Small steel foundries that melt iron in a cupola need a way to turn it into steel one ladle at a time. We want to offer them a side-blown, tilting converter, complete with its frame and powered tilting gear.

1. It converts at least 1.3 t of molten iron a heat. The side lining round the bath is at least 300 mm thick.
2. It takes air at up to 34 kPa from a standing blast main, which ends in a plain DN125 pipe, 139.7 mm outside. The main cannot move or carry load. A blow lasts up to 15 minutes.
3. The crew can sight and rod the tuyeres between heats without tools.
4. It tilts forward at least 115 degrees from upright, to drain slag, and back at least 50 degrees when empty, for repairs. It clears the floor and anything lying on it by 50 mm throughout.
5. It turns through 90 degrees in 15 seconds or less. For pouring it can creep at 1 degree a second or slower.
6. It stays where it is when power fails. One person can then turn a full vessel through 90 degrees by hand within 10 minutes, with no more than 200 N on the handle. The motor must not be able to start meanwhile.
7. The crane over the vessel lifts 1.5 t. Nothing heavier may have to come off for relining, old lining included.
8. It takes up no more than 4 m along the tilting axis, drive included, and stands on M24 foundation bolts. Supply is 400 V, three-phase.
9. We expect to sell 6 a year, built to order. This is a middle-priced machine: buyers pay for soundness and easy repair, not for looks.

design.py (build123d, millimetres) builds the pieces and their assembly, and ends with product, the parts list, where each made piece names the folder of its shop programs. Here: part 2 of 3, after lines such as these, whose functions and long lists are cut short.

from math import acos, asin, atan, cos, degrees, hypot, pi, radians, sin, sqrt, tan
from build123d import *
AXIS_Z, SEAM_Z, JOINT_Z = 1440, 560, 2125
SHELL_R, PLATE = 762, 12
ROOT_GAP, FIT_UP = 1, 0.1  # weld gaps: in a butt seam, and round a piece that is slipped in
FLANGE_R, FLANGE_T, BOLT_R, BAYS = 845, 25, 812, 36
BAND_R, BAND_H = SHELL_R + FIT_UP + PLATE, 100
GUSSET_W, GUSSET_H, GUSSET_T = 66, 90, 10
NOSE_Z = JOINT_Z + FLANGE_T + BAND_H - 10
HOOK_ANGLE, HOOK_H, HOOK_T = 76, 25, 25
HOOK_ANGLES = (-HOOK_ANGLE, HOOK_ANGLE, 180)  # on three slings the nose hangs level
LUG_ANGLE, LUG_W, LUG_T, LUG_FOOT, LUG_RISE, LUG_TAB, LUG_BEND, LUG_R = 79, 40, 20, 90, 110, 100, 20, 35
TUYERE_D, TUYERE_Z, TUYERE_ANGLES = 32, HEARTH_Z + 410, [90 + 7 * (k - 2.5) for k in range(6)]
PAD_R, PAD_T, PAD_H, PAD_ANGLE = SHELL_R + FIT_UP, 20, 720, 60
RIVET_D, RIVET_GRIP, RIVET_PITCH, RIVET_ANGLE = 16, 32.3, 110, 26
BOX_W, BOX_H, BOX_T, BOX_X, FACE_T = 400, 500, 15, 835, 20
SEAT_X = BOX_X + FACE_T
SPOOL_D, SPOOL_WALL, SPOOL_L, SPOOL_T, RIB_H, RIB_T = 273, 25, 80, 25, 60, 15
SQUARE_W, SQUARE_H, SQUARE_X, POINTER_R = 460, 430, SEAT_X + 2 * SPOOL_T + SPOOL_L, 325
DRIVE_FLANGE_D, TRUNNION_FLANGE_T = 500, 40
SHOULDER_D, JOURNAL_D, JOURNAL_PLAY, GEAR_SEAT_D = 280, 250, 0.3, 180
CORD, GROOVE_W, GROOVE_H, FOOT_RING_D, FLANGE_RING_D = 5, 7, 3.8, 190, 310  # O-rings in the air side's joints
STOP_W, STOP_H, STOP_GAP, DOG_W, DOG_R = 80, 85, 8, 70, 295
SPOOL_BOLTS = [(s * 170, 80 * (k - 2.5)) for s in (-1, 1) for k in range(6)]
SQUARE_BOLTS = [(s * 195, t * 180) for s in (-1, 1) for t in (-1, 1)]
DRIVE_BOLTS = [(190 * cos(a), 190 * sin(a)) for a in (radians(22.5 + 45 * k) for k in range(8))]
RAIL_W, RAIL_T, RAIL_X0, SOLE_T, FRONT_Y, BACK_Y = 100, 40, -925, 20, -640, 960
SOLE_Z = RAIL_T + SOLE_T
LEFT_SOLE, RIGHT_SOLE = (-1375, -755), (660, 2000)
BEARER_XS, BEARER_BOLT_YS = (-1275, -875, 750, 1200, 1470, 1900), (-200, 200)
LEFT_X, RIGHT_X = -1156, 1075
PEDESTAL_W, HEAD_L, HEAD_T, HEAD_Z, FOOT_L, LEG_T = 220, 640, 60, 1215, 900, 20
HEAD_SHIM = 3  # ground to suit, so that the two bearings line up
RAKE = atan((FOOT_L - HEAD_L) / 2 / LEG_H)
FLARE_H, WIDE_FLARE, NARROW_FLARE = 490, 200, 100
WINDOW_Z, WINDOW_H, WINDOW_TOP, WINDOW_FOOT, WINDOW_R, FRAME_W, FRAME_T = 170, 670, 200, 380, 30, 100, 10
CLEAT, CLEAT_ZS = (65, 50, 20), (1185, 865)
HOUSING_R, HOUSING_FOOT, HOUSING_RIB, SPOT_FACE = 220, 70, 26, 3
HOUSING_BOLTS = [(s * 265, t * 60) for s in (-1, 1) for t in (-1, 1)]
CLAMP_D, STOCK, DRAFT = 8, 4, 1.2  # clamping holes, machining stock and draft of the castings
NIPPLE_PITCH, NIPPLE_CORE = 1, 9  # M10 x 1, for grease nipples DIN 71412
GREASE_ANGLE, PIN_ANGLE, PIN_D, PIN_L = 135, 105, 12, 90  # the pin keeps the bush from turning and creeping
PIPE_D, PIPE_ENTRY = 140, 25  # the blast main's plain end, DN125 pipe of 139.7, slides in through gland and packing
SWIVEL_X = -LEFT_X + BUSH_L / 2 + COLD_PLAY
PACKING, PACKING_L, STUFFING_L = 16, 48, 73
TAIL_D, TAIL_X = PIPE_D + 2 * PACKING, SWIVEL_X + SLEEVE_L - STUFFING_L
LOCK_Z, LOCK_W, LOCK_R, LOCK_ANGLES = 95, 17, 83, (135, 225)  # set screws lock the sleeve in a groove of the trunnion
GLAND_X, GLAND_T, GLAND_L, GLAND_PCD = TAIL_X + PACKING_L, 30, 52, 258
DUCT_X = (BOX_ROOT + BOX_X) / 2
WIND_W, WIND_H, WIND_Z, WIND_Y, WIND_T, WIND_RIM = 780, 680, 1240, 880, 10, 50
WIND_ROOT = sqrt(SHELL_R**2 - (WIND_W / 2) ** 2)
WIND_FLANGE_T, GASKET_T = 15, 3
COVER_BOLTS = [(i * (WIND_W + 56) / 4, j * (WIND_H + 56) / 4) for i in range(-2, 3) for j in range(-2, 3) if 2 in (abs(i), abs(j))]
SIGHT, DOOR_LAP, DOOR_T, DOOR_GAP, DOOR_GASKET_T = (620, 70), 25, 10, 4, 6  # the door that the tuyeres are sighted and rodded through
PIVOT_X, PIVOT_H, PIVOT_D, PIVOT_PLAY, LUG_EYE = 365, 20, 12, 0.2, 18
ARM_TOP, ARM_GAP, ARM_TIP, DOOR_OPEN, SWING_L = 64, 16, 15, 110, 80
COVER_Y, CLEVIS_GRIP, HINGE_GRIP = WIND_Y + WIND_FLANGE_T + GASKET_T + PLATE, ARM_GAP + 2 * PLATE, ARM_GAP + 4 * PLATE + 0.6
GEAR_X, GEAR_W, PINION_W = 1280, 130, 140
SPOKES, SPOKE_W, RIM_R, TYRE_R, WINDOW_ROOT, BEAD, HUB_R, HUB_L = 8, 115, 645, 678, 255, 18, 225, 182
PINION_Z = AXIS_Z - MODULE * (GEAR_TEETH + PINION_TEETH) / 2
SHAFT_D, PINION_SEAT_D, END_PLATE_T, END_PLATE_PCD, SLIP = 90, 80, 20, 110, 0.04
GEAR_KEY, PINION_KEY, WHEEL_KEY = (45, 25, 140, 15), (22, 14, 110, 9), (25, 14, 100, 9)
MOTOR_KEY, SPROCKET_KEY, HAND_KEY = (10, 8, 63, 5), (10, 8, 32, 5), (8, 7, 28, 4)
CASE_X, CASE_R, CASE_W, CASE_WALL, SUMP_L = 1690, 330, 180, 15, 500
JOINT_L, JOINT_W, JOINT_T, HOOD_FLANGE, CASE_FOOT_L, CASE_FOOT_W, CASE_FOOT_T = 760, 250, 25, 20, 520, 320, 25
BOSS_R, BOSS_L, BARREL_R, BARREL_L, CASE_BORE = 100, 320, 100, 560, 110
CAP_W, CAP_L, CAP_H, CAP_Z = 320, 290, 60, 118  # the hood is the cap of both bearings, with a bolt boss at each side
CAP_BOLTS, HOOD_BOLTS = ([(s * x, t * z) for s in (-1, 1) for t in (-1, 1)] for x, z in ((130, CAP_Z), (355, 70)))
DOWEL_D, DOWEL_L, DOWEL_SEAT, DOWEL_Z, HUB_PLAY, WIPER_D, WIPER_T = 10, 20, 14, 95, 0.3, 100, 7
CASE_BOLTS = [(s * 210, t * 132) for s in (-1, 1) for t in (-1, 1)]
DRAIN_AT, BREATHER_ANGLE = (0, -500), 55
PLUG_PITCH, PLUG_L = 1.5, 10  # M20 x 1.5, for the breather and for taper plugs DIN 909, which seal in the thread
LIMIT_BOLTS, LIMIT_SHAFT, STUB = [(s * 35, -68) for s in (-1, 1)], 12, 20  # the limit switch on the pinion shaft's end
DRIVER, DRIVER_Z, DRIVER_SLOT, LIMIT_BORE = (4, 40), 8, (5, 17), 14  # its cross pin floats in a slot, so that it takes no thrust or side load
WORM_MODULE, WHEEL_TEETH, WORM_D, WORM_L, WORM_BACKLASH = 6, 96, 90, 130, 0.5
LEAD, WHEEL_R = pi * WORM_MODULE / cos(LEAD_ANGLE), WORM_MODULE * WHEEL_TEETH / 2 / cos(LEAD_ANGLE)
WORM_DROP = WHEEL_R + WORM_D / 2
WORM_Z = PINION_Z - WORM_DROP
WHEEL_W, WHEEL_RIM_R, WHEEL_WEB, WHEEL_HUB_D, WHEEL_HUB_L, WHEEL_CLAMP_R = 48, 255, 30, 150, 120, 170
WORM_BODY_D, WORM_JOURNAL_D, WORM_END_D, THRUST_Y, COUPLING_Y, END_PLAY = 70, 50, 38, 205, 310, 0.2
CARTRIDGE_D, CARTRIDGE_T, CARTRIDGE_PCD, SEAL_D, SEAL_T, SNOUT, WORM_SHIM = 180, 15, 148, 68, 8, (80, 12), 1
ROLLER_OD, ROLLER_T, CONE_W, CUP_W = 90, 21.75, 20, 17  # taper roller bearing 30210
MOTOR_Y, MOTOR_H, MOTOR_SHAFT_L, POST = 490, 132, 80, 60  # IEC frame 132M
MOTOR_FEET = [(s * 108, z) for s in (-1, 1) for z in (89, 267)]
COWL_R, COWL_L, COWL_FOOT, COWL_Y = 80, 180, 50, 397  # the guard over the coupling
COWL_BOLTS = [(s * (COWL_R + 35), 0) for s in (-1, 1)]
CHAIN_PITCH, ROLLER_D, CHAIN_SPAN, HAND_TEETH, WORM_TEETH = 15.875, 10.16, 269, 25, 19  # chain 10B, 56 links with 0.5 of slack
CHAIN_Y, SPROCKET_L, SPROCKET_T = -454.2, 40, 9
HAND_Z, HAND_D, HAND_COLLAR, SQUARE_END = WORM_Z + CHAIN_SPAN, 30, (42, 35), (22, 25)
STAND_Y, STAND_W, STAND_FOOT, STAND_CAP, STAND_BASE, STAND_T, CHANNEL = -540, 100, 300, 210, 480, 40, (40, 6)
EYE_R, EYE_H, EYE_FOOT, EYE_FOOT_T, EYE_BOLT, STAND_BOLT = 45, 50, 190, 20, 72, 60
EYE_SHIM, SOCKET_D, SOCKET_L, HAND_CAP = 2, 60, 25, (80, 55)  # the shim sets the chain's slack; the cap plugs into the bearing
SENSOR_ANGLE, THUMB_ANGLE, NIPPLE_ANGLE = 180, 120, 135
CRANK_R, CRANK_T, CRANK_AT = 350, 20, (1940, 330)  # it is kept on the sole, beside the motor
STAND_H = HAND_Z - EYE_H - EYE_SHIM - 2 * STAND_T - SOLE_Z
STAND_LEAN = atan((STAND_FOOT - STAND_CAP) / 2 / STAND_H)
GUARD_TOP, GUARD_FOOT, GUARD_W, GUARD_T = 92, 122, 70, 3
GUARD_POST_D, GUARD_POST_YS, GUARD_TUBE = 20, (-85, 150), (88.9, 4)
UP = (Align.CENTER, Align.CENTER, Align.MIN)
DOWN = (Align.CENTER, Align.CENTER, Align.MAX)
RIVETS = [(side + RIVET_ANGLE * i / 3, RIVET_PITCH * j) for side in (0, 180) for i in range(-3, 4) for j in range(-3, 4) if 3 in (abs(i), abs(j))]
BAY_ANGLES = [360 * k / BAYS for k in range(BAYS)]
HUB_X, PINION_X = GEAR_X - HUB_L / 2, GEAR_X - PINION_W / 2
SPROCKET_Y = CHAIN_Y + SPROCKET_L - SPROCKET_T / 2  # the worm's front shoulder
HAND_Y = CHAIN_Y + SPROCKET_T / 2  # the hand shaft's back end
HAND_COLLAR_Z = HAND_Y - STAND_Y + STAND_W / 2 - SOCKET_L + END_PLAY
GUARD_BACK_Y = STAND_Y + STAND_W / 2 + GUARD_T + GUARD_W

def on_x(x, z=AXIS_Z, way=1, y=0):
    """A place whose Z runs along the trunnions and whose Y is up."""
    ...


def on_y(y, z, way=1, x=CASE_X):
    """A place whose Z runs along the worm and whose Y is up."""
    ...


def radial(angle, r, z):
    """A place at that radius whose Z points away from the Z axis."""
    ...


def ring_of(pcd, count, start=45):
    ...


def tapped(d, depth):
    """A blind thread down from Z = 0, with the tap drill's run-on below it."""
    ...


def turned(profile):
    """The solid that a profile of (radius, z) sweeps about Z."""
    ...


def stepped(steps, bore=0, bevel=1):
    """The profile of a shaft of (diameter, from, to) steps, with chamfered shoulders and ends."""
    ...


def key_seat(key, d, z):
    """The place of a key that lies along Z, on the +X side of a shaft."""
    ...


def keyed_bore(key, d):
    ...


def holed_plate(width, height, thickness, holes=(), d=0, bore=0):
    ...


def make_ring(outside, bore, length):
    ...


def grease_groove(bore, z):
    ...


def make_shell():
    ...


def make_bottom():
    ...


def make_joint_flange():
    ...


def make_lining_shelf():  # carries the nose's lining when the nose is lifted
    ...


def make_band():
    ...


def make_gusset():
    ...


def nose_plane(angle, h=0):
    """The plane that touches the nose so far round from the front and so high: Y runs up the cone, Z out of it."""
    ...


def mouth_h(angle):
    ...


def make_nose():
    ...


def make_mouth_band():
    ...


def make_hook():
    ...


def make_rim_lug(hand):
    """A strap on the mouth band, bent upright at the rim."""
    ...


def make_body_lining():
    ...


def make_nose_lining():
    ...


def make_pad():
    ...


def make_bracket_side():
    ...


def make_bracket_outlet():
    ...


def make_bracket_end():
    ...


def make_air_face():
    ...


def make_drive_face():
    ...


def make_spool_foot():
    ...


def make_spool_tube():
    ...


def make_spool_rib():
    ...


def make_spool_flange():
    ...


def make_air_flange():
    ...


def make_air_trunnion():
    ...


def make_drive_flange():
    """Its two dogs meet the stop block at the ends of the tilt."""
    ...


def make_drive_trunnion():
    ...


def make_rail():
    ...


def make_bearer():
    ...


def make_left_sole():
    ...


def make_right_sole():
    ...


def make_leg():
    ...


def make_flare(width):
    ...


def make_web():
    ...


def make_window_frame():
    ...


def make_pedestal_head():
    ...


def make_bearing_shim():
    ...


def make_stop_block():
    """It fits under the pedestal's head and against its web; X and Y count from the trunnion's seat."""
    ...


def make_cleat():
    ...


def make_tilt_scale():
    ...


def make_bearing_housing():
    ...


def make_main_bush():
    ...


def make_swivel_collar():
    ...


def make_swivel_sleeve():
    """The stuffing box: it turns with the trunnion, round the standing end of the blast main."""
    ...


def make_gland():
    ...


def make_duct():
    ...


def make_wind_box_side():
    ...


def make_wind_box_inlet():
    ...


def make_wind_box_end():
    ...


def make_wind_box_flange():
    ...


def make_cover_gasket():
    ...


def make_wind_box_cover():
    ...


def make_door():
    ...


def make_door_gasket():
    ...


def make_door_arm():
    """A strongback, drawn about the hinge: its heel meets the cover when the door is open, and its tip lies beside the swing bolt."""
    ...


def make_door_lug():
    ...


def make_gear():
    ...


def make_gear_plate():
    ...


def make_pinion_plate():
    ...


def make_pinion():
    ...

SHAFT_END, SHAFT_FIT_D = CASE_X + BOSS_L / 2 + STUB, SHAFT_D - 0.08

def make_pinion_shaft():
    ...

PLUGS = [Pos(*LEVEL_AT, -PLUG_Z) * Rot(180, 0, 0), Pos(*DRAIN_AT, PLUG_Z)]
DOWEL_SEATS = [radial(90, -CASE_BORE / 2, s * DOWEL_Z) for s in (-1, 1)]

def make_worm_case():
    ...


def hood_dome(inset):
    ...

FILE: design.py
def hood_outside():
    with BuildPart(mode=Mode.PRIVATE) as body:
        with BuildSketch(Plane.XZ.offset(STOCK)):
            Rectangle(3 * BOSS_R, BOSS_L + 2)
        extrude(amount=-STOCK - BOSS_R - 1, taper=1.5)
        Cylinder(BOSS_R, 2 * BOSS_L, mode=Mode.INTERSECT)
        add(hood_dome(0))
        for length, width, height in ((JOINT_L, JOINT_W, HOOD_FLANGE), (CAP_W, CAP_L, CAP_H)):
            with BuildSketch(Plane.XZ.offset(STOCK)):
                RectangleRounded(length, width, 10)
            extrude(amount=-STOCK - height, taper=2)
    return body.part


def hood_casting():
    with BuildPart(mode=Mode.PRIVATE) as hood:
        add(hood_outside())
        add(hood_dome(CASE_WALL), mode=Mode.SUBTRACT)
        Hole(CASE_BORE / 2 - 7)
    return hood.part


HOOD_NIPPLES, BREATHER = [radial(90, BOSS_R, s * CAP_Z) for s in (-1, 1)], radial(BREATHER_ANGLE, CASE_R, 0)


def make_hood():
    """It is bored together with the case, and closed on it with sealing compound."""
    with BuildPart() as hood:
        add(hood_casting())
        split(bisect_by=Plane.XZ, keep=Keep.BOTTOM)
        Hole(CASE_BORE / 2)
        with Locations(Plane.XZ), Locations(*CAP_BOLTS, *HOOD_BOLTS):
            Hole(8.75, CAP_H + 1)
        with Locations(*HOOD_NIPPLES):
            Hole(5, 14)
            Hole(NIPPLE_CORE / 2, BOSS_R / 2)
        with Locations(BREATHER):
            Hole(10, CASE_WALL + 1)
    return hood.part


BUSH_END = BOSS_L / 2 - 1
CASE_BUSH = stepped([(CASE_BORE, WHEEL_HUB_L / 2 + HUB_PLAY, BUSH_END)], SHAFT_D)


def make_case_bush():
    with BuildPart() as bush:
        add(turned(CASE_BUSH))
        add(grease_groove(SHAFT_D, CAP_Z), mode=Mode.SUBTRACT)
        with Locations((0, 0, BUSH_END)):
            Hole(WIPER_D / 2, WIPER_T)
        for angle, z, d in ((90, CAP_Z, 8.5), (-90, DOWEL_Z, DOWEL_D + 0.2)):
            with Locations(radial(angle, CASE_BORE / 2, z)):
                Hole(d / 2, 15)
    return bush.part


WHEEL_TIP_R, THROAT_R = WHEEL_R + 1.5 * WORM_MODULE, WORM_D / 2 - WORM_MODULE


def wheel_casting():
    hub, rim, web = WHEEL_HUB_L / 2 + STOCK, WHEEL_W / 2, WHEEL_WEB / 2
    outside = WHEEL_TIP_R + STOCK
    with BuildPart(mode=Mode.PRIVATE) as casting:
        with BuildSketch(Plane.XZ) as section:
            Polygon((SHAFT_D / 2 - 7, 0), (outside, 0), (outside - 1, rim), (WHEEL_RIM_R + 2, rim), (WHEEL_RIM_R, web),
                    (WHEEL_HUB_D / 2 + 2, web), (WHEEL_HUB_D / 2, hub), (SHAFT_D / 2 - 4, hub), align=None)
            fillet([v for v in section.vertices() if abs(v.Y - web) < 0.1], 8)
            mirror(about=Plane.XZ)
        revolve(axis=Axis.Z)
    return casting.part


WHEEL_SCREW = (90, WHEEL_HUB_L / 2 - 15)  # angle and height of the set screw


def wheel_flank(u, z, side):
    """The point of the wheel, at height z, that meets the worm's flank u from the worm's axis."""
    r, rise = hypot(u, z), LEAD / (2 * pi)
    along = side * (LEAD + WORM_BACKLASH - worm_gap(r)) / 2 + rise * asin(z / r)
    slope = -side * tan(radians(20)) * u / r - rise * z / r**2
    contact = (WORM_D / 2 - u) / slope
    return Vector(WORM_DROP - u, contact, z).rotate(Axis.Z, degrees((along - contact) / WHEEL_R))


def wheel_gap():
    """The gap on +X between two teeth. It wraps the worm, so that they touch along a line."""
    sections = []
    for z in [(WHEEL_W / 2 + 1) * k / 2 for k in range(-2, 3)]:
        deep, shallow = sqrt((WORM_D / 2 + WORM_MODULE) ** 2 - z**2), max(sqrt(THROAT_R**2 - z**2), WORM_DROP - WHEEL_TIP_R) - 0.5
        left, right = ([wheel_flank(u, z, side) for u in (deep, (deep + shallow) / 2, shallow)] for side in (-1, 1))
        flanks = [Edge.make_spline(points, parameters=[0, 1, 2]) for points in (left[::-1], right)]
        pull = (right[0] - left[0]).length / 2
        root = Edge.make_bezier(left[0], left[0] + (flanks[0] % 1) * pull, right[0] - (flanks[1] % 0) * pull, right[0])
        sections.append(Wire([flanks[0], root, flanks[1], Edge.make_line(right[-1], left[-1])]))
    return Solid.make_loft(sections)


def make_worm_wheel():
    with BuildPart() as wheel:
        add(wheel_casting())
        Cylinder(WHEEL_TIP_R, WHEEL_HUB_L, mode=Mode.INTERSECT)
        Torus(WORM_DROP, THROAT_R, mode=Mode.SUBTRACT)
        extrude(keyed_bore(WHEEL_KEY, SHAFT_D), WHEEL_HUB_L, both=True, mode=Mode.SUBTRACT)
        with PolarLocations(WHEEL_CLAMP_R, 4, 45):
            Hole(CLAMP_D / 2)
        with Locations(radial(WHEEL_SCREW[0], WHEEL_HUB_D / 2, WHEEL_SCREW[1])):
            Hole(6, 35)
        with PolarLocations(0, WHEEL_TEETH, 180 / WHEEL_TEETH):
            add(wheel_gap(), mode=Mode.SUBTRACT)
    return wheel.part


CONE_SEAT_D, CONE_Y, SEAL_TRACK_D = WORM_JOURNAL_D + 0.02, THRUST_Y + CONE_W, WORM_JOURNAL_D - 0.08
WORM = stepped([(WORM_END_D - 0.02, SPROCKET_Y - SPROCKET_L, SPROCKET_Y), (SEAL_TRACK_D, SPROCKET_Y, -CONE_Y), (CONE_SEAT_D, -CONE_Y, -THRUST_Y),
                (WORM_BODY_D, -THRUST_Y, -WORM_L / 2), (WORM_D + 2 * WORM_MODULE, -WORM_L / 2, WORM_L / 2), (WORM_BODY_D, WORM_L / 2, THRUST_Y),
                (CONE_SEAT_D, THRUST_Y, CONE_Y), (SEAL_TRACK_D, CONE_Y, COUPLING_Y), (WORM_END_D - 0.02, COUPLING_Y, COUPLING_Y + MOTOR_SHAFT_L)])
WORM_ROOT = WORM_D / 2 - 1.25 * WORM_MODULE
WORM_KEYS = [(SPROCKET_KEY, WORM_END_D, SPROCKET_Y - SPROCKET_L / 2), (MOTOR_KEY, WORM_END_D, COUPLING_Y + MOTOR_SHAFT_L / 2)]


def worm_gap(r):
    return LEAD / 2 + WORM_BACKLASH + 2 * (r - WORM_D / 2) * tan(radians(20))


def make_worm():
    outside = WORM_D / 2 + WORM_MODULE + 1
    with BuildPart(mode=Mode.PRIVATE) as gap:
        with BuildLine() as turn:
            Helix(LEAD, LEAD, WORM_D / 2)
        with BuildSketch(Plane.XZ):
            Polygon(*[(r, s * worm_gap(r) / 2) for r, s in ((WORM_ROOT, -1), (outside, -1), (outside, 1), (WORM_ROOT, 1))], align=None)
        sweep(path=turn.line, is_frenet=True)
    with BuildPart() as worm:
        add(turned(WORM))
        for k in range(-4, 5):
            add(Pos(0, 0, (k - 0.25) * LEAD) * gap.part, mode=Mode.SUBTRACT)
        for key, d, z in WORM_KEYS:
            add(key_seat(key, d, z) * make_key(key), mode=Mode.SUBTRACT)
    return worm.part


CUP_Z, CARTRIDGE_SEAT = THRUST_Y + ROLLER_T, BARREL_L / 2 + WORM_SHIM
CARTRIDGE_Z = CARTRIDGE_SEAT + CARTRIDGE_T
SNOUT_Z, CARTRIDGE_BORE = CARTRIDGE_Z + SNOUT[1], 60
CARTRIDGE = stepped([(CASE_BORE - 0.1, CUP_Z - CUP_W, CARTRIDGE_SEAT), (CARTRIDGE_D, CARTRIDGE_SEAT, CARTRIDGE_Z), (SNOUT[0], CARTRIDGE_Z, SNOUT_Z)], CARTRIDGE_BORE)
CUP_STEPS = [(ROLLER_OD, CUP_Z), (ROLLER_OD - 10, CUP_Z + 5)]  # the cup's seat, and room for the cage


def make_worm_bearing():
    with BuildPart() as bearing:
        add(turned(CARTRIDGE))
        for d, z in CUP_STEPS:
            Cylinder(d / 2, z, align=UP, mode=Mode.SUBTRACT)
        with Locations((0, 0, SNOUT_Z)):
            Hole(SEAL_D / 2, SEAL_T)
        with Locations(*[(x, y, CARTRIDGE_Z) for x, y in ring_of(CARTRIDGE_PCD, 4)]):
            Hole(6.75)
    return bearing.part


def make_worm_shim():  # sets the rollers' end play, and is laid in with sealing compound
    with BuildPart() as shim:
        add(make_ring(CARTRIDGE_D, CASE_BORE + 1, WORM_SHIM))
        with Locations(*ring_of(CARTRIDGE_PCD, 4)):
            Hole(6.75)
    return shim.part


POST_H = WORM_Z - MOTOR_H - SOLE_Z


def make_motor_post():
    with BuildPart() as post:
        Box(POST, POST, POST_H, align=UP)
        with Locations((0, 0, POST_H)):
            add(tapped(10, 25), mode=Mode.SUBTRACT)
    return post.part


def make_coupling_guard():
    height = WORM_Z - SOLE_Z
    with BuildPart() as guard:
        with BuildSketch(Plane.XZ) as section:
            Rectangle(2 * (COWL_R + GUARD_T + COWL_FOOT), GUARD_T, align=(Align.CENTER, Align.MIN))
            for r, mode in ((COWL_R + GUARD_T, Mode.ADD), (COWL_R, Mode.SUBTRACT)):
                Rectangle(2 * r, height, align=(Align.CENTER, Align.MIN), mode=mode)
                with Locations((0, height)):
                    Circle(r, mode=mode)
            for x, y, r in ((COWL_R + GUARD_T, GUARD_T, GUARD_T), (COWL_R, 0, 2 * GUARD_T)):
                fillet([v for v in section.vertices() if hypot(abs(v.X) - x, v.Y - y) < 0.1], r)
        extrude(amount=COWL_L / 2, both=True)
        with Locations(*COWL_BOLTS):
            Hole(4.5)
    return guard.part


# Hand drive


def make_stand_base():
    return holed_plate(STAND_BASE, STAND_W + 30, STAND_T, [(-STAND_BOLT, 0), (STAND_BOLT, 0)], 22)

def make_stand_leg():
    (depth, wall), length = CHANNEL, STAND_H / cos(STAND_LEAN)
    with BuildPart() as leg:
        with BuildSketch():
            Rectangle(STAND_W, depth, align=(Align.CENTER, Align.MIN))
            with Locations((0, wall)):
                Rectangle(STAND_W - 2 * wall, depth, align=(Align.CENTER, Align.MIN), mode=Mode.SUBTRACT)
        extrude(amount=length + depth)
        for z, keep in ((0, Keep.TOP), (length, Keep.BOTTOM)):
            split(bisect_by=Plane(Pos(0, 0, z) * Rot(degrees(STAND_LEAN), 0, 0)), keep=keep)
    return leg.part


def make_stand_cap():
    return holed_plate(STAND_CAP, STAND_W, STAND_T, [(-EYE_BOLT, 0), (EYE_BOLT, 0)], 12)


def make_chain_shim():
    return holed_plate(EYE_FOOT, STAND_W, EYE_SHIM, [(-EYE_BOLT, 0), (EYE_BOLT, 0)], 13.5)


def eye_outline():
    with BuildSketch(mode=Mode.PRIVATE) as outline:
        Circle(EYE_R)
        with Locations((0, -EYE_H)):
            Rectangle(2 * EYE_R, EYE_H, align=(Align.CENTER, Align.MIN))
            Rectangle(EYE_FOOT, EYE_FOOT_T, align=(Align.CENTER, Align.MIN))
        fillet([v for v in outline.vertices() if abs(abs(v.X) - EYE_R) < 0.1 and v.Y < -1], 12)
    return outline.sketch


SENSOR, THUMB = (radial(a, EYE_R, (SOCKET_L - STAND_W) / 2) for a in (SENSOR_ANGLE, THUMB_ANGLE))
EYE_NIPPLE = radial(NIPPLE_ANGLE, EYE_R, SOCKET_L)


def make_hand_bearing():
    with BuildPart() as bearing:
        extrude(eye_outline(), STAND_W / 2, both=True)
        Hole(HAND_D / 2)
        with Locations(Plane.XZ.offset(EYE_H)), Locations((-EYE_BOLT, 0), (EYE_BOLT, 0)):
            Hole(6.75, EYE_H)
        with Locations((0, 0, -STAND_W / 2)):
            Cylinder(SOCKET_D / 2, SOCKET_L, align=UP, mode=Mode.SUBTRACT)
        for at, d, depth in ((SENSOR, 12, 20), (THUMB, 8, 20), (EYE_NIPPLE, 10, 14), (EYE_NIPPLE, NIPPLE_CORE, EYE_R)):
            with Locations(at):
                Hole(d / 2, depth)
    return bearing.part


CAP_PLUG_D = SOCKET_D - 0.3
CAP = stepped([(CAP_PLUG_D, 1 - SOCKET_L, 0), (HAND_CAP[0], 0, HAND_CAP[1])], bevel=2)
CAP_ROOM = (HAND_COLLAR[0] + 4, HAND_COLLAR[1] + SQUARE_END[1] + 3)


def make_hand_cap():
    """It shuts the crank's square in. The motor runs only while the sensor finds it in its socket."""
    with BuildPart() as cap:
        add(turned(CAP))
        with Locations((0, 0, -SOCKET_L)):
            Cylinder(CAP_ROOM[0] / 2, CAP_ROOM[1], align=UP, mode=Mode.SUBTRACT)
    return cap.part


def make_crank():
    with BuildPart() as crank:
        with BuildSketch():
            SlotCenterPoint((0, CRANK_R / 2), (0, CRANK_R), 40)
            Circle(35)
            Rectangle(SQUARE_END[0] + 0.4, SQUARE_END[0] + 0.4, mode=Mode.SUBTRACT)
        extrude(amount=CRANK_T)
        with Locations((0, CRANK_R)):
            Hole(6)
    return crank.part


HAND_END = HAND_COLLAR_Z + HAND_COLLAR[1] + SQUARE_END[1]
HAND_SHAFT = stepped([(HAND_D - 0.06, 0, HAND_COLLAR_Z), (HAND_COLLAR[0], HAND_COLLAR_Z, HAND_END)])


def make_hand_shaft():
    with BuildPart() as shaft:
        add(turned(HAND_SHAFT))
        with BuildSketch(Plane.XY.offset(HAND_END)):
            Circle(HAND_COLLAR[0])
            Rectangle(SQUARE_END[0], SQUARE_END[0], mode=Mode.SUBTRACT)
        extrude(amount=-SQUARE_END[1], mode=Mode.SUBTRACT)
        add(key_seat(HAND_KEY, HAND_D, SPROCKET_L / 2) * make_key(HAND_KEY), mode=Mode.SUBTRACT)
    return shaft.part


def belt_outline(foot, top):
    """What a band encloses that runs round the worm's axis and the hand shaft's."""
    s = (foot - top) / CHAIN_SPAN
    c = sqrt(1 - s * s)
    with BuildSketch(mode=Mode.PRIVATE) as outline:
        Circle(foot)
        with Locations((0, CHAIN_SPAN)):
            Circle(top)
        Polygon((-foot * c, foot * s), (foot * c, foot * s), (top * c, CHAIN_SPAN + top * s), (-top * c, CHAIN_SPAN + top * s), align=None)
    return outline.sketch


def make_guard_plate():
    with BuildPart() as plate:
        extrude(belt_outline(GUARD_FOOT, GUARD_TOP), GUARD_T)
        with Locations((0, CHAIN_SPAN)):
            Hole(34)
        with Locations((0, GUARD_POST_YS[0])):
            Hole(4.5)
    return plate.part


def guard_back(keep, y):
    """The guard's back is parted at the worm, so that it goes on after the chain."""
    with BuildPart(mode=Mode.PRIVATE) as plate:
        extrude(belt_outline(GUARD_FOOT, GUARD_TOP), GUARD_T)
        split(bisect_by=Plane.XZ, keep=keep)
        Hole(WORM_JOURNAL_D / 2 + 3)
        with Locations((0, y)):
            Hole(4.5)
    return plate.part


def make_guard_foot():
    return guard_back(Keep.TOP, GUARD_POST_YS[0])


def make_guard_back():
    return guard_back(Keep.BOTTOM, GUARD_POST_YS[1])


def make_guard_post():
    with BuildPart() as post:
        Cylinder(GUARD_POST_D / 2, GUARD_W, align=UP)
        with Locations((0, 0, GUARD_W), Rot(180, 0, 0)):
            add(tapped(8, 18), mode=Mode.SUBTRACT)
    return post.part


GUARD_TUBE_L = -GUARD_BACK_Y - GUARD_T - CARTRIDGE_Z - 0.5


def make_guard_tube():  # covers the worm's shaft between bearing and guard
    return make_ring(GUARD_TUBE[0], GUARD_TUBE[0] - 2 * GUARD_TUBE[1], GUARD_TUBE_L)


def make_guard_band():
    with BuildPart() as band:
        with BuildSketch():
            add(belt_outline(GUARD_FOOT, GUARD_TOP))
            add(belt_outline(GUARD_FOOT - GUARD_T, GUARD_TOP - GUARD_T), mode=Mode.SUBTRACT)
            with Locations((0, -GUARD_FOOT)):
                Rectangle(ROOT_GAP, 4 * GUARD_T, mode=Mode.SUBTRACT)
        extrude(amount=GUARD_W)
    return band.part


# Bought parts

HEXAGONS = {8: (13, 5.3), 10: (16, 6.4), 12: (18, 7.5), 16: (24, 10), 20: (30, 12.5), 24: (36, 15)}


def make_screw(d, length):
    flats, head = HEXAGONS[d]
    with BuildPart() as screw:
        with BuildSketch():
            RegularPolygon(flats / 2, 6, major_radius=False)
        extrude(amount=head)
        Cylinder(d / 2, length, align=DOWN)
    return screw.part


def make_nut():
    with BuildPart() as nut:
        with BuildSketch():
            RegularPolygon(15, 6, major_radius=False)
            Circle(10, mode=Mode.SUBTRACT)
        extrude(amount=18)
    return nut.part


def make_countersunk_screw(d, head, length):
    return turned([(0, 0), (head / 2, 0), (d / 2, (d - head) / 2), (d / 2, -length), (0, -length)])


def make_socket_screw(d, length):
    return turned([(0, d), (0.8 * d, d), (0.8 * d, 0), (d / 2, 0), (d / 2, -length), (0, -length)])


def make_set_screw(d, length):
    return turned([(0, 0), (d / 2, 0), (d / 2, -length), (0, -length)])


def make_rivet(d, grip):
    r, head, rise = d / 2, 0.875 * d, 0.6 * d
    with BuildPart() as rivet:
        with BuildSketch(Plane.XZ):
            with BuildLine():
                TangentArc((0, rise), (head, 0), tangent=(1, 0))
                Polyline((head, 0), (r, 0), (r, -grip), (head, -grip))
                TangentArc((0, -grip - rise), (head, -grip), tangent=(1, 0))
                Line((0, -grip - rise), (0, rise))
            make_face()
        revolve(axis=Axis.Z)
    return rivet.part


def winged(d):
    """The hub and wings of a wing nut or wing screw."""
    with BuildPart(mode=Mode.PRIVATE) as wings:
        Cone(d, 0.8 * d, 1.3 * d, align=UP)
        with BuildSketch(Plane.XZ):
            Polygon((0.8 * d, 0.4 * d), (2.5 * d, 1.7 * d), (2.5 * d, 2.3 * d), (1.7 * d, 2.6 * d), (0.6 * d, 1.2 * d), align=None)
            mirror(about=Plane.YZ)
        extrude(amount=0.2 * d, both=True)
    return wings.part


def make_wing_nut():
    with BuildPart() as nut:
        add(winged(PIVOT_D))
        Hole(PIVOT_D / 2)
    return nut.part


def make_wing_screw():
    with BuildPart() as screw:
        add(winged(8))
        Cylinder(4, 20, align=DOWN)
    return screw.part


def make_swing_bolt():
    with BuildPart() as bolt:
        Cylinder(PIVOT_D / 2, SWING_L, align=UP)
        Cylinder(12.5, 14, rotation=(90, 0, 0))
        Cylinder((PIVOT_D + PIVOT_PLAY) / 2, 14, rotation=(90, 0, 0), mode=Mode.SUBTRACT)
    return bolt.part


def make_o_ring(d):
    return Torus(d / 2, CORD / 2)


def raceway(z):
    return 42 - z / 4, z


def make_roller_cone():  # with its rollers
    return turned([(WORM_JOURNAL_D / 2, 0), (36, 0), raceway(3), raceway(CONE_W - 1), (31, CONE_W), (WORM_JOURNAL_D / 2, CONE_W)])


def make_roller_cup():
    front, back = ((r + 0.05, z) for r, z in (raceway(ROLLER_T - CUP_W), raceway(ROLLER_T)))
    return turned([front, (ROLLER_OD / 2, front[1]), (ROLLER_OD / 2, ROLLER_T), back])


def make_oil_plug():
    with BuildPart() as plug:
        with BuildSketch():
            RegularPolygon(17 / 2, 6, major_radius=False)
        extrude(amount=PLUG_L)
        Cylinder(10, PLUG_L, align=DOWN)
    return plug.part


def make_breather():
    return turned([(0, -14), (10, -14), (10, 0), (15, 0), (15, 10), (8, 10), (8, 22), (17, 22), (17, 34), (0, 38)])


def make_sensor():
    return turned([(0, -14), (6, -14), (6, 0), (9, 0), (9, 4), (6, 4), (6, 36), (0, 36)])


def make_crank_handle():
    return turned([(0, -16), (6, -16), (6, 0), (10, 0), (10, 15), (16, 75), (14, 105), (0, 112)])


def make_limit_switch():
    with BuildPart() as switch:
        with Locations((0, 9, STUB + 6)):
            Box(120, 122, 110, align=UP)
        with Locations((0, -66)):
            Box(110, 36, 36, align=UP)
        with Locations(*LIMIT_BOLTS):
            Hole(4.5)
        add(turned(stepped([(LIMIT_SHAFT + 0.1, 0, 40), (30, 40, 60)], bevel=0.1)), mode=Mode.SUBTRACT)
    return switch.part


def make_limit_shaft():
    with BuildPart() as shaft:
        add(turned(stepped([(LIMIT_SHAFT - 0.04, -2, 40.1), (29, 40.1, 59.9)], bevel=0.5)))
        with Locations(radial(90, 0, DRIVER_Z)):
            Hole(DRIVER[0] / 2)
    return shaft.part


def make_key(key):
    with BuildPart(mode=Mode.PRIVATE) as bar:
        with BuildSketch():
            SlotOverall(key[2], key[0])
        extrude(amount=key[1])
    return bar.part


def make_pin(d, length):
    return turned(stepped([(d, 0, length)]))


def make_grease_nipple():
    return turned([(0, -8), (5, -8), (5, 0), (6, 0), (6, 5), (2.5, 6), (2.5, 9), (3.3, 11), (2, 13), (0, 13)])


def sprocket_root(teeth):
    return (CHAIN_PITCH / sin(pi / teeth) - ROLLER_D) / 2


def make_sprocket(teeth, key, bore):
    with BuildPart() as sprocket:
        Cylinder(sprocket_root(teeth), SPROCKET_T, align=UP)
        Cylinder(bore / 2 + 16, SPROCKET_L, align=UP)
        extrude(keyed_bore(key, bore), SPROCKET_L, mode=Mode.SUBTRACT)
        with Locations(radial(-90, bore / 2 + 16, SPROCKET_L - 15)):
            Hole(4, 20)
    return sprocket.part


def make_chain():
    foot, top = sprocket_root(WORM_TEETH), sprocket_root(HAND_TEETH)
    with BuildPart() as chain:
        with BuildSketch():
            add(belt_outline(foot + ROLLER_D, top + ROLLER_D))
            add(belt_outline(foot, top), mode=Mode.SUBTRACT)
        extrude(amount=8, both=True)
    return chain.part


def make_coupling():
    with BuildPart() as coupling:
        Cylinder(40, MOTOR_Y - COUPLING_Y - 1, align=UP)
        with Locations((0, 0, MOTOR_SHAFT_L - 20)):
            Cylinder(47.5, 60, align=UP)
        extrude(keyed_bore(MOTOR_KEY, WORM_END_D), MOTOR_Y, mode=Mode.SUBTRACT)
        with Locations(radial(90, 40, 30)):
            Hole(4, 25)
    return coupling.part


def make_motor():
    with BuildPart() as motor:
        add(turned([(20, 0), (60, 0), (115, 35), (115, 330), (128, 330), (128, 520), (105, 545), (0, 545), (0, 200), (60, 200), (60, 50), (20, 50)]))
        with Locations((0, 0, 50)), PolarLocations(118, 24):
            Box(20, 5, 275, align=UP)
        with Locations((0, 170, 170)):  # the inverter
            Box(170, 120, 240)
        for side in (-1, 1):
            with Locations((side * 90, -MOTOR_H, 178)):
                Box(80, 15, 220, align=(Align.CENTER, Align.MIN, Align.CENTER))
            with Locations((side * 65, -MOTOR_H, 178)):
                Box(30, 60, 220, align=(Align.CENTER, Align.MIN, Align.CENTER))
        with Locations(Plane.XZ.offset(MOTOR_H)), Locations(*MOTOR_FEET):
            Hole(6, 16)
            with Locations((0, 0, -15)):
                Box(28, 40, 50, align=DOWN, mode=Mode.SUBTRACT)
    return motor.part


def make_motor_shaft():
    with BuildPart() as shaft:
        add(turned(stepped([(WORM_END_D - 0.02, -MOTOR_SHAFT_L, 0), (39.9, 0, 50.1), (119, 50.1, 199.9)])))
        add(key_seat(MOTOR_KEY, WORM_END_D, -MOTOR_SHAFT_L / 2) * make_key(MOTOR_KEY))
    return shaft.part


if __name__ == "__main__":
    flip = Rot(180, 0, 0)
    sides = [Pos(0, 0, AXIS_Z) * Rot(0, 0, a) for a in (0, 180)]
    nose_at = Pos(0, 0, NOSE_Z)
    left, right = on_x(0, way=-1), on_x(0)
    bearings = [on_x(LEFT_X, way=-1), on_x(RIGHT_X, way=-1)]
    legs = [Pos(x, 0, SOLE_Z) * Rot(0, 0, a) * Pos(0, LEG_T - FOOT_L / 2, 0) * Rot(90 - degrees(RAKE), 0, 0) for x in (LEFT_X, RIGHT_X) for a in (0, 180)]
    flares = [leg * Pos(0, 0, LEG_T / 2) * Rot(0, a, 0) * Pos(PEDESTAL_W / 2, 0, -LEG_T / 2) for leg in legs for a in (0, 180)]
    case_at, shaft_at, worm_at, hand_at = on_x(CASE_X, PINION_Z), on_x(0, PINION_Z), on_y(0, WORM_Z), on_y(HAND_Y, HAND_Z, -1)
    worm_ends = [on_y(0, WORM_Z, way) for way in (-1, 1)]
    guard_at, sprocket_at, coupling_at = on_y(STAND_Y + STAND_W / 2, WORM_Z), worm_at * Pos(0, 0, SPROCKET_Y - SPROCKET_L), worm_at * Pos(0, 0, COUPLING_Y)
    case_sides, eye_at = [on_x(CASE_X, PINION_Z, way) for way in (-1, 1)], on_y(STAND_Y, HAND_Z)
    limit_at, crank_at = case_at * Pos(0, 0, BOSS_L / 2), Pos(*CRANK_AT, SOLE_Z)
    lid_at, door_at = on_y(WIND_Y, WIND_Z, x=0), on_y(COVER_Y, TUYERE_Z, x=0)
    pivot = lambda side, y: door_at * Pos(side * PIVOT_X, y, PIVOT_H) * Rot(90, 0, 0)
    lug_at = lambda a: nose_at * Location(nose_plane(a, mouth_h(a))) * Pos(0, 0, FIT_UP + PLATE)
    hook_at = lambda a: nose_at * Location(nose_plane(a, HOOK_H)) * Pos(HOOK_T / 2, 0, 0) * Rot(0, -90, 0)
    gusset, flange, band, pad, rivet, nut = make_gusset(), make_joint_flange(), make_band(), make_pad(), make_rivet(RIVET_D, RIVET_GRIP), make_nut()
    m20x45, m20x60, m20x80, m12x30, m12x45 = make_screw(20, 45), make_screw(20, 60), make_screw(20, 80), make_screw(12, 30), make_screw(12, 45)
    housing, bush, m8x16 = make_bearing_housing(), make_main_bush(), make_screw(8, 16)
    body_lining, nose_lining = make_body_lining(), make_nose_lining()

    assembly = Compound(children=[
        *[Pos((RAIL_X0 + RIGHT_SOLE[1]) / 2, y, 0) * make_rail() for y in (FRONT_Y + RAIL_W / 2, BACK_Y - RAIL_W / 2)],  # Rail
        *[Pos(x, (FRONT_Y + BACK_Y) / 2, 0) * make_bearer() for x in BEARER_XS],  # Bearer
        Pos(0, 0, RAIL_T) * make_left_sole(),  # Left sole-1
        Pos(0, 0, RAIL_T) * make_right_sole(),  # Right sole-1
        *[Pos(x, y, SOLE_Z) * make_screw(24, 50) for x in BEARER_XS for y in BEARER_BOLT_YS],  # Sole screw
        *[at * make_leg() for at in legs],  # Leg
        *[at * make_flare(NARROW_FLARE) for at in flares[1:3]],  # Narrow flare
        *[at * make_flare(WIDE_FLARE) for at in flares[:1] + flares[3:]],  # Wide flare
        *[on_x(x - LEG_T / 2, SOLE_Z) * make_web() for x in (LEFT_X, RIGHT_X)],  # Web
        *[on_x(x, SOLE_Z + WINDOW_Z) * make_window_frame() for x in (LEFT_X, RIGHT_X)],  # Window frame
        *[Pos(x, 0, HEAD_Z - HEAD_T) * Rot(0, 0, 90) * make_pedestal_head() for x in (LEFT_X, RIGHT_X)],  # Pedestal head
        on_y(-HEAD_L / 2, CLEAT_ZS[0], -1, RIGHT_X + (PEDESTAL_W - CLEAT[0]) / 2) * make_cleat(),  # Cleat-1
        legs[2] * Pos((PEDESTAL_W - CLEAT[0]) / 2, CLEAT_ZS[1] - SOLE_Z, LEG_T) * make_cleat(),  # Cleat-2
        on_x(LEFT_X + PEDESTAL_W / 2) * make_tilt_scale(),  # Tilt scale-1
        on_y(STOP_W / 2, AXIS_Z, -1, SEAT_X) * make_stop_block(),  # Stop block-1
        *[Pos(x, 0, HEAD_Z - HEAD_SHIM) * Rot(0, 0, 90) * make_bearing_shim() for x in (LEFT_X, RIGHT_X)],  # Bearing shim
        *[at * housing for at in bearings],  # Bearing housing
        *[at * bush for at in bearings],  # Main bush
        *[at * radial(PIN_ANGLE, HOUSING_R - PIN_L, 0) * make_pin(PIN_D, PIN_L) for at in bearings],  # Bush pin
        *[at * radial(GREASE_ANGLE, HOUSING_R, 0) * make_grease_nipple() for at in bearings],  # Grease nipple
        *[Pos(x + dx, y, HEAD_Z + HOUSING_FOOT - SPOT_FACE) * make_screw(24, 110) for x in (LEFT_X, RIGHT_X) for y, dx in HOUSING_BOLTS],  # Bearing screw
        left * Pos(0, 0, SWIVEL_X) * make_swivel_collar(),  # Swivel collar-1
        left * Pos(0, 0, SWIVEL_X) * make_swivel_sleeve(),  # Swivel sleeve-1
        *[left * radial(a, LOCK_R + 60, SWIVEL_X + LOCK_Z) * make_set_screw(16, 60) for a in LOCK_ANGLES],  # Swivel screw
        left * Pos(0, 0, TAIL_X) * make_ring(TAIL_D, PIPE_D, PACKING_L),  # Packing-1
        left * Pos(0, 0, GLAND_X) * make_gland(),  # Gland-1

        *[left * Pos(x, y, GLAND_X + GLAND_L + GLAND_T) * make_countersunk_screw(12, 26.9, 80) for x, y in ring_of(GLAND_PCD, 4)],  # Gland screw
        Pos(0, 0, SEAM_Z) * make_shell(),  # Shell-1
        Pos(0, 0, SEAM_Z) * make_bottom(),  # Bottom-1
        *[Pos(0, 0, z) * flange for z in (JOINT_Z - FLANGE_T, JOINT_Z)],  # Joint flange
        Pos(0, 0, JOINT_Z) * make_lining_shelf(),  # Lining shelf-1
        *[Pos(0, 0, z) * band for z in (JOINT_Z - FLANGE_T - BAND_H, JOINT_Z + FLANGE_T)],  # Band
        *[Rot(0, 0, a) * Pos(BAND_R, s * GUSSET_T / 2, JOINT_Z + s * FLANGE_T) * Rot(s * 90, 0, 0) * gusset for s in (-1, 1) for a in BAY_ANGLES],  # Gusset
        *[Rot(0, 0, a + 180 / BAYS) * Pos(BOLT_R, 0, JOINT_Z + FLANGE_T) * m20x80 for a in BAY_ANGLES],  # Nose bolt
        *[Rot(0, 0, a + 180 / BAYS) * Pos(BOLT_R, 0, JOINT_Z - FLANGE_T) * flip * nut for a in BAY_ANGLES],  # Nose nut
        nose_at * make_nose(),  # Nose-1
        nose_at * make_mouth_band(),  # Mouth band-1
        *[hook_at(a) * make_hook() for a in HOOK_ANGLES],  # Hook
        lug_at(-LUG_ANGLE) * make_rim_lug(-1),  # Left rim lug-1
        lug_at(LUG_ANGLE) * make_rim_lug(1),  # Right rim lug-1
        Pos(0, 0, SEAM_Z) * body_lining,  # Body lining-1
        nose_at * nose_lining,  # Nose lining-1
        *[at * Pos(0, 0, -PAD_H / 2) * pad for at in sides],  # Pad
        *[radial(a, PAD_R + PAD_T, AXIS_Z + z) * rivet for a, z in RIVETS],  # Rivet
        *[on_y(way * (BOX_W / 2 - BOX_T), AXIS_Z, way, x) * make_bracket_side() for x, way in ((DUCT_X, -1), (DUCT_X, 1), (-DUCT_X, -1))],  # Bracket side
        on_y(BOX_W / 2 - BOX_T, AXIS_Z, 1, -DUCT_X) * make_bracket_outlet(),  # Bracket outlet-1
        *[at * Pos(0, 0, z) * make_bracket_end() for at in sides for z in (-BOX_H / 2, BOX_H / 2 - BOX_T)],  # Bracket end
        left * Pos(0, 0, BOX_X) * make_air_face(),  # Air face-1
        right * Pos(0, 0, BOX_X) * make_drive_face(),  # Drive face-1
        left * Pos(0, 0, SEAT_X - GROOVE_H / 2) * make_o_ring(FOOT_RING_D),  # Foot O-ring-1
        left * Pos(0, 0, SEAT_X) * make_spool_foot(),  # Spool foot-1
        left * Pos(0, 0, SEAT_X + SPOOL_T) * make_spool_tube(),  # Spool tube-1
        *[left * Rot(0, 0, 60 * k) * Pos((SPOOL_D + RIB_H) / 2, -RIB_T / 2, SEAT_X + SPOOL_T + SPOOL_L / 2) * Rot(-90, 0, 90) * make_spool_rib() for k in range(6)],  # Spool rib
        left * Pos(0, 0, SQUARE_X - SPOOL_T) * make_spool_flange(),  # Spool flange-1
        left * Pos(0, 0, SQUARE_X - GROOVE_H / 2) * make_o_ring(FLANGE_RING_D),  # Flange O-ring-1
        left * Pos(0, 0, SQUARE_X) * make_air_flange(),  # Air flange-1
        left * make_air_trunnion(),  # Air trunnion-1
        *[left * Pos(x, y, SEAT_X + SPOOL_T) * m20x45 for x, y in SPOOL_BOLTS],  # Spool screw
        *[left * Pos(x, y, SQUARE_X - SPOOL_T) * flip * m20x60 for x, y in SQUARE_BOLTS],  # Air flange screw
        right * Pos(0, 0, SEAT_X) * make_drive_flange(),  # Drive flange-1
        right * make_drive_trunnion(),  # Drive trunnion-1
        *[right * Pos(x, y, SEAT_X + TRUNNION_FLANGE_T) * m20x60 for x, y in DRIVE_BOLTS],  # Drive flange screw
        Pos(0, 0, AXIS_Z) * make_duct(),  # Duct-1
        on_x(WIND_W / 2, WIND_Z, -1, (WIND_Y + WIND_ROOT) / 2) * Rot(0, 0, 180) * make_wind_box_side(),  # Wind box side-1
        on_x(-WIND_W / 2, WIND_Z, y=(WIND_Y + WIND_ROOT) / 2) * make_wind_box_inlet(),  # Wind box inlet-1
        *[Pos(0, 0, WIND_Z + z) * Rot(0, 0, 90) * make_wind_box_end() for z in (-WIND_H / 2, WIND_H / 2 - WIND_T)],  # Wind box end
        lid_at * make_wind_box_flange(),  # Wind box flange-1
        lid_at * Pos(0, 0, WIND_FLANGE_T) * make_cover_gasket(),  # Cover gasket-1
        lid_at * Pos(0, 0, WIND_FLANGE_T + GASKET_T) * make_wind_box_cover(),  # Wind box cover-1
        *[lid_at * Pos(x, y, WIND_FLANGE_T + GASKET_T + PLATE) * m12x30 for x, y in COVER_BOLTS],  # Cover screw
        door_at * Pos(0, 0, DOOR_GAP) * make_door(),  # Door-1
        door_at * Pos(0, 0, DOOR_GAP - DOOR_GASKET_T) * make_door_gasket(),  # Door gasket-1
        *[pivot(-1, y) * make_door_arm() for y in (CLEVIS_GRIP / 2, PLATE - CLEVIS_GRIP / 2)],  # Door arm
        *[pivot(side, y) * make_door_lug() for side, grip in ((-1, HINGE_GRIP), (1, CLEVIS_GRIP)) for y in (grip / 2, PLATE - grip / 2)],  # Door lug
        pivot(-1, -HINGE_GRIP / 2) * make_rivet(PIVOT_D, HINGE_GRIP),  # Hinge pin-1
        pivot(1, -CLEVIS_GRIP / 2) * make_rivet(PIVOT_D, CLEVIS_GRIP),  # Clevis pin-1
        door_at * Pos(PIVOT_X, 0, PIVOT_H) * make_swing_bolt(),  # Swing bolt-1
        door_at * Pos(PIVOT_X, 0, ARM_TOP) * Rot(0, 0, 90) * make_wing_nut(),  # Wing nut-1
        right * key_seat(GEAR_KEY, GEAR_SEAT_D, GEAR_X) * make_key(GEAR_KEY),  # Gear key-1
        on_x(GEAR_X) * make_gear(),  # Gear-1
        on_x(HUB_X + HUB_L) * make_gear_plate(),  # Gear plate-1
        *[right * Pos(x, y, HUB_X + HUB_L + END_PLATE_T) * m20x45 for x, y in ring_of(END_PLATE_PCD, 3, 60)],  # Gear screw
        case_at * make_worm_case(),  # Worm case-1
        case_at * make_hood(),  # Hood-1
        *[Pos(CASE_X + x, y, PINION_Z + HOOD_FLANGE) * make_screw(16, 45) for y, x in HOOD_BOLTS],  # Hood screw
        *[Pos(CASE_X + x, y, PINION_Z + CAP_H) * make_screw(16, 85) for y, x in CAP_BOLTS],  # Cap screw
        *[case_at * at * make_grease_nipple() for at in HOOD_NIPPLES],  # Hood nipple
        case_at * BREATHER * make_breather(),  # Breather-1
        *[Pos(CASE_X + x, y, SOLE_Z + CASE_FOOT_T) * m20x45 for y, x in CASE_BOLTS],  # Case screw
        *[case_at * at * make_oil_plug() for at in PLUGS],  # Oil plug
        *[case_at * at * Pos(0, 0, -DOWEL_SEAT) * make_pin(DOWEL_D, DOWEL_L) for at in DOWEL_SEATS],  # Bush dowel
        *[at * make_case_bush() for at in case_sides],  # Case bush
        *[at * Pos(0, 0, BUSH_END - WIPER_T) * make_ring(WIPER_D, SHAFT_FIT_D, WIPER_T) for at in case_sides],  # Case seal
        shaft_at * make_pinion_shaft(),  # Pinion shaft-1
        shaft_at * key_seat(PINION_KEY, PINION_SEAT_D, GEAR_X) * make_key(PINION_KEY),  # Pinion key-1
        shaft_at * Pos(0, 0, PINION_X) * make_pinion(),  # Pinion-1
        on_x(PINION_X, PINION_Z, -1) * make_pinion_plate(),  # Pinion plate-1
        on_x(PINION_X - END_PLATE_T, PINION_Z, -1) * m20x45,  # Pinion screw-1
        shaft_at * key_seat(WHEEL_KEY, SHAFT_D, CASE_X) * make_key(WHEEL_KEY),  # Wheel key-1
        case_at * make_worm_wheel(),  # Worm wheel-1
        case_at * radial(WHEEL_SCREW[0], SHAFT_FIT_D / 2 + 25, WHEEL_SCREW[1]) * make_set_screw(12, 25),  # Wheel screw-1
        limit_at * make_limit_switch(),  # Limit switch-1
        limit_at * make_limit_shaft(),  # Limit shaft-1
        *[limit_at * Pos(x, y, 36) * make_socket_screw(8, 50) for x, y in LIMIT_BOLTS],  # Limit screw
        limit_at * radial(90, -DRIVER[1] / 2, DRIVER_Z) * make_pin(*DRIVER),  # Limit pin-1
        worm_at * make_worm(),  # Worm-1
        *[at * Pos(0, 0, THRUST_Y) * make_roller_cone() for at in worm_ends],  # Roller cone
        *[at * Pos(0, 0, THRUST_Y) * make_roller_cup() for at in worm_ends],  # Roller cup
        *[at * Pos(0, 0, BARREL_L / 2) * make_worm_shim() for at in worm_ends],  # Worm shim
        *[at * make_worm_bearing() for at in worm_ends],  # Worm bearing
        *[at * Pos(0, 0, SNOUT_Z - SEAL_T) * make_ring(SEAL_D, SEAL_TRACK_D, SEAL_T) for at in worm_ends],  # Shaft seal
        *[at * Pos(x, y, CARTRIDGE_Z) * make_screw(12, 40) for at in worm_ends for x, y in ring_of(CARTRIDGE_PCD, 4)],  # Worm bearing screw
        worm_at * key_seat(*WORM_KEYS[0]) * make_key(SPROCKET_KEY),  # Sprocket key-1
        worm_at * key_seat(*WORM_KEYS[1]) * make_key(MOTOR_KEY),  # Coupling key-1
        sprocket_at * make_sprocket(WORM_TEETH, SPROCKET_KEY, WORM_END_D),  # Worm sprocket-1
        coupling_at * make_coupling(),  # Coupling-1
        sprocket_at * radial(-90, WORM_END_D / 2 - 0.01 + 16, SPROCKET_L - 15) * make_set_screw(8, 16),  # Set screw-1
        coupling_at * radial(90, WORM_END_D / 2 - 0.01 + 16, 30) * make_set_screw(8, 16),  # Set screw-2
        hand_at * radial(-90, HAND_D / 2 - 0.03 + 16, SPROCKET_L - 15) * make_set_screw(8, 16),  # Set screw-3
        *[Pos(CASE_X + x, MOTOR_Y + y, SOLE_Z) * make_motor_post() for x, y in MOTOR_FEET],  # Motor post
        on_y(MOTOR_Y, WORM_Z) * make_motor(),  # Motor-1
        on_y(MOTOR_Y, WORM_Z) * make_motor_shaft(),  # Motor shaft-1
        *[Pos(CASE_X + x, MOTOR_Y + y, WORM_Z - MOTOR_H + 15) * make_screw(10, 35) for x, y in MOTOR_FEET],  # Motor screw
        Pos(CASE_X, COWL_Y, SOLE_Z) * make_coupling_guard(),  # Coupling guard-1
        *[Pos(CASE_X + x, COWL_Y + y, SOLE_Z + GUARD_T) * m8x16 for x, y in COWL_BOLTS],  # Coupling guard screw
        Pos(CASE_X, STAND_Y, SOLE_Z) * make_stand_base(),  # Stand base-1
        *[Pos(CASE_X, STAND_Y, SOLE_Z + STAND_T) * Rot(0, 0, a) * Pos(0, -STAND_FOOT / 2, 0) * Rot(-degrees(STAND_LEAN), 0, 0) * make_stand_leg() for a in (-90, 90)],  # Stand leg
        Pos(CASE_X, STAND_Y, HAND_Z - EYE_H - EYE_SHIM - STAND_T) * make_stand_cap(),  # Stand cap-1
        Pos(CASE_X, STAND_Y, HAND_Z - EYE_H - EYE_SHIM) * make_chain_shim(),  # Chain shim-1
        *[Pos(CASE_X + s * STAND_BOLT, STAND_Y, SOLE_Z + STAND_T) * m20x60 for s in (-1, 1)],  # Stand screw
        guard_at * make_guard_plate(),  # Guard plate-1
        guard_at * Pos(0, 0, GUARD_T) * make_guard_band(),  # Guard band-1
        *[guard_at * Pos(0, y, GUARD_T) * make_guard_post() for y in GUARD_POST_YS],  # Guard post
        on_y(GUARD_BACK_Y, WORM_Z) * make_guard_foot(),  # Guard foot-1
        on_y(GUARD_BACK_Y, WORM_Z) * make_guard_back(),  # Guard back-1
        on_y(GUARD_BACK_Y + GUARD_T, WORM_Z) * make_guard_tube(),  # Guard tube-1
        guard_at * Pos(0, GUARD_POST_YS[0]) * flip * m8x16,  # Guard screw-1
        *[on_y(GUARD_BACK_Y + GUARD_T, WORM_Z + z) * m8x16 for z in GUARD_POST_YS],  # Guard back screw
        eye_at * make_hand_bearing(),  # Hand bearing-1
        eye_at * EYE_NIPPLE * make_grease_nipple(),  # Hand nipple-1
        eye_at * SENSOR * make_sensor(),  # Cap sensor-1
        eye_at * THUMB * Pos(0, 0, CAP_PLUG_D / 2 + 20 - EYE_R) * make_wing_screw(),  # Wing screw-1
        on_y(STAND_Y - STAND_W / 2, HAND_Z, -1) * make_hand_cap(),  # Hand cap-1
        *[Pos(CASE_X + s * EYE_BOLT, STAND_Y, HAND_Z - EYE_H + EYE_FOOT_T) * m12x45 for s in (-1, 1)],  # Hand bearing screw
        hand_at * make_hand_shaft(),  # Hand shaft-1

        hand_at * key_seat(HAND_KEY, HAND_D, SPROCKET_L / 2) * make_key(HAND_KEY),  # Hand key-1
        hand_at * make_sprocket(HAND_TEETH, HAND_KEY, HAND_D),  # Hand sprocket-1
        on_y(CHAIN_Y, WORM_Z) * make_chain(),  # Chain-1
        crank_at * make_crank(),  # Crank-1
        crank_at * Pos(0, CRANK_R, CRANK_T) * make_crank_handle(),  # Crank handle-1
    ])

    def copies(name, first=1, last=None):
        """The names of copies 1 to first, or first to last."""
        return [f"{name}-{k}" for k in (range(first, last + 1) if last else range(1, first + 1))]

    def made(material, finish, *names):
        return {n: {"folder": n.lower().replace(" ", "_"), "material": material, "finish": finish} for n in names}

    def bought(name, *names, **more):
        return {n: {"bought": name, **more} for n in names}

    def welds(one, *others):
        return [[other, one, "weld"] for other in others]

    def put(names, way=(0, 0, 1), travel=300):
        return {"put": [names] if isinstance(names, str) else names, "from": list(way), "travel": travel}

    def slip(names, *moves):
        return {"put": names, "path": [list(move) for move in moves]}

    def group(name, way, travel, *steps):
        return [{"group": name, "steps": [{"put": [steps[0]]}, *steps[1:]]}, put("@" + name, way, travel)]

    def outward(angle, r=1):
        return r * cos(radians(angle)), r * sin(radians(angle)), 0

    RED, BROWN, MILD = "#96401a paint", "#80502a paint", "mild steel S235"  # oxide paint
    LEFT, RIGHT, FRONT, BACK, BELOW = (-1, 0, 0), (1, 0, 0), (0, -1, 0), (0, 1, 0), (0, 0, -1)
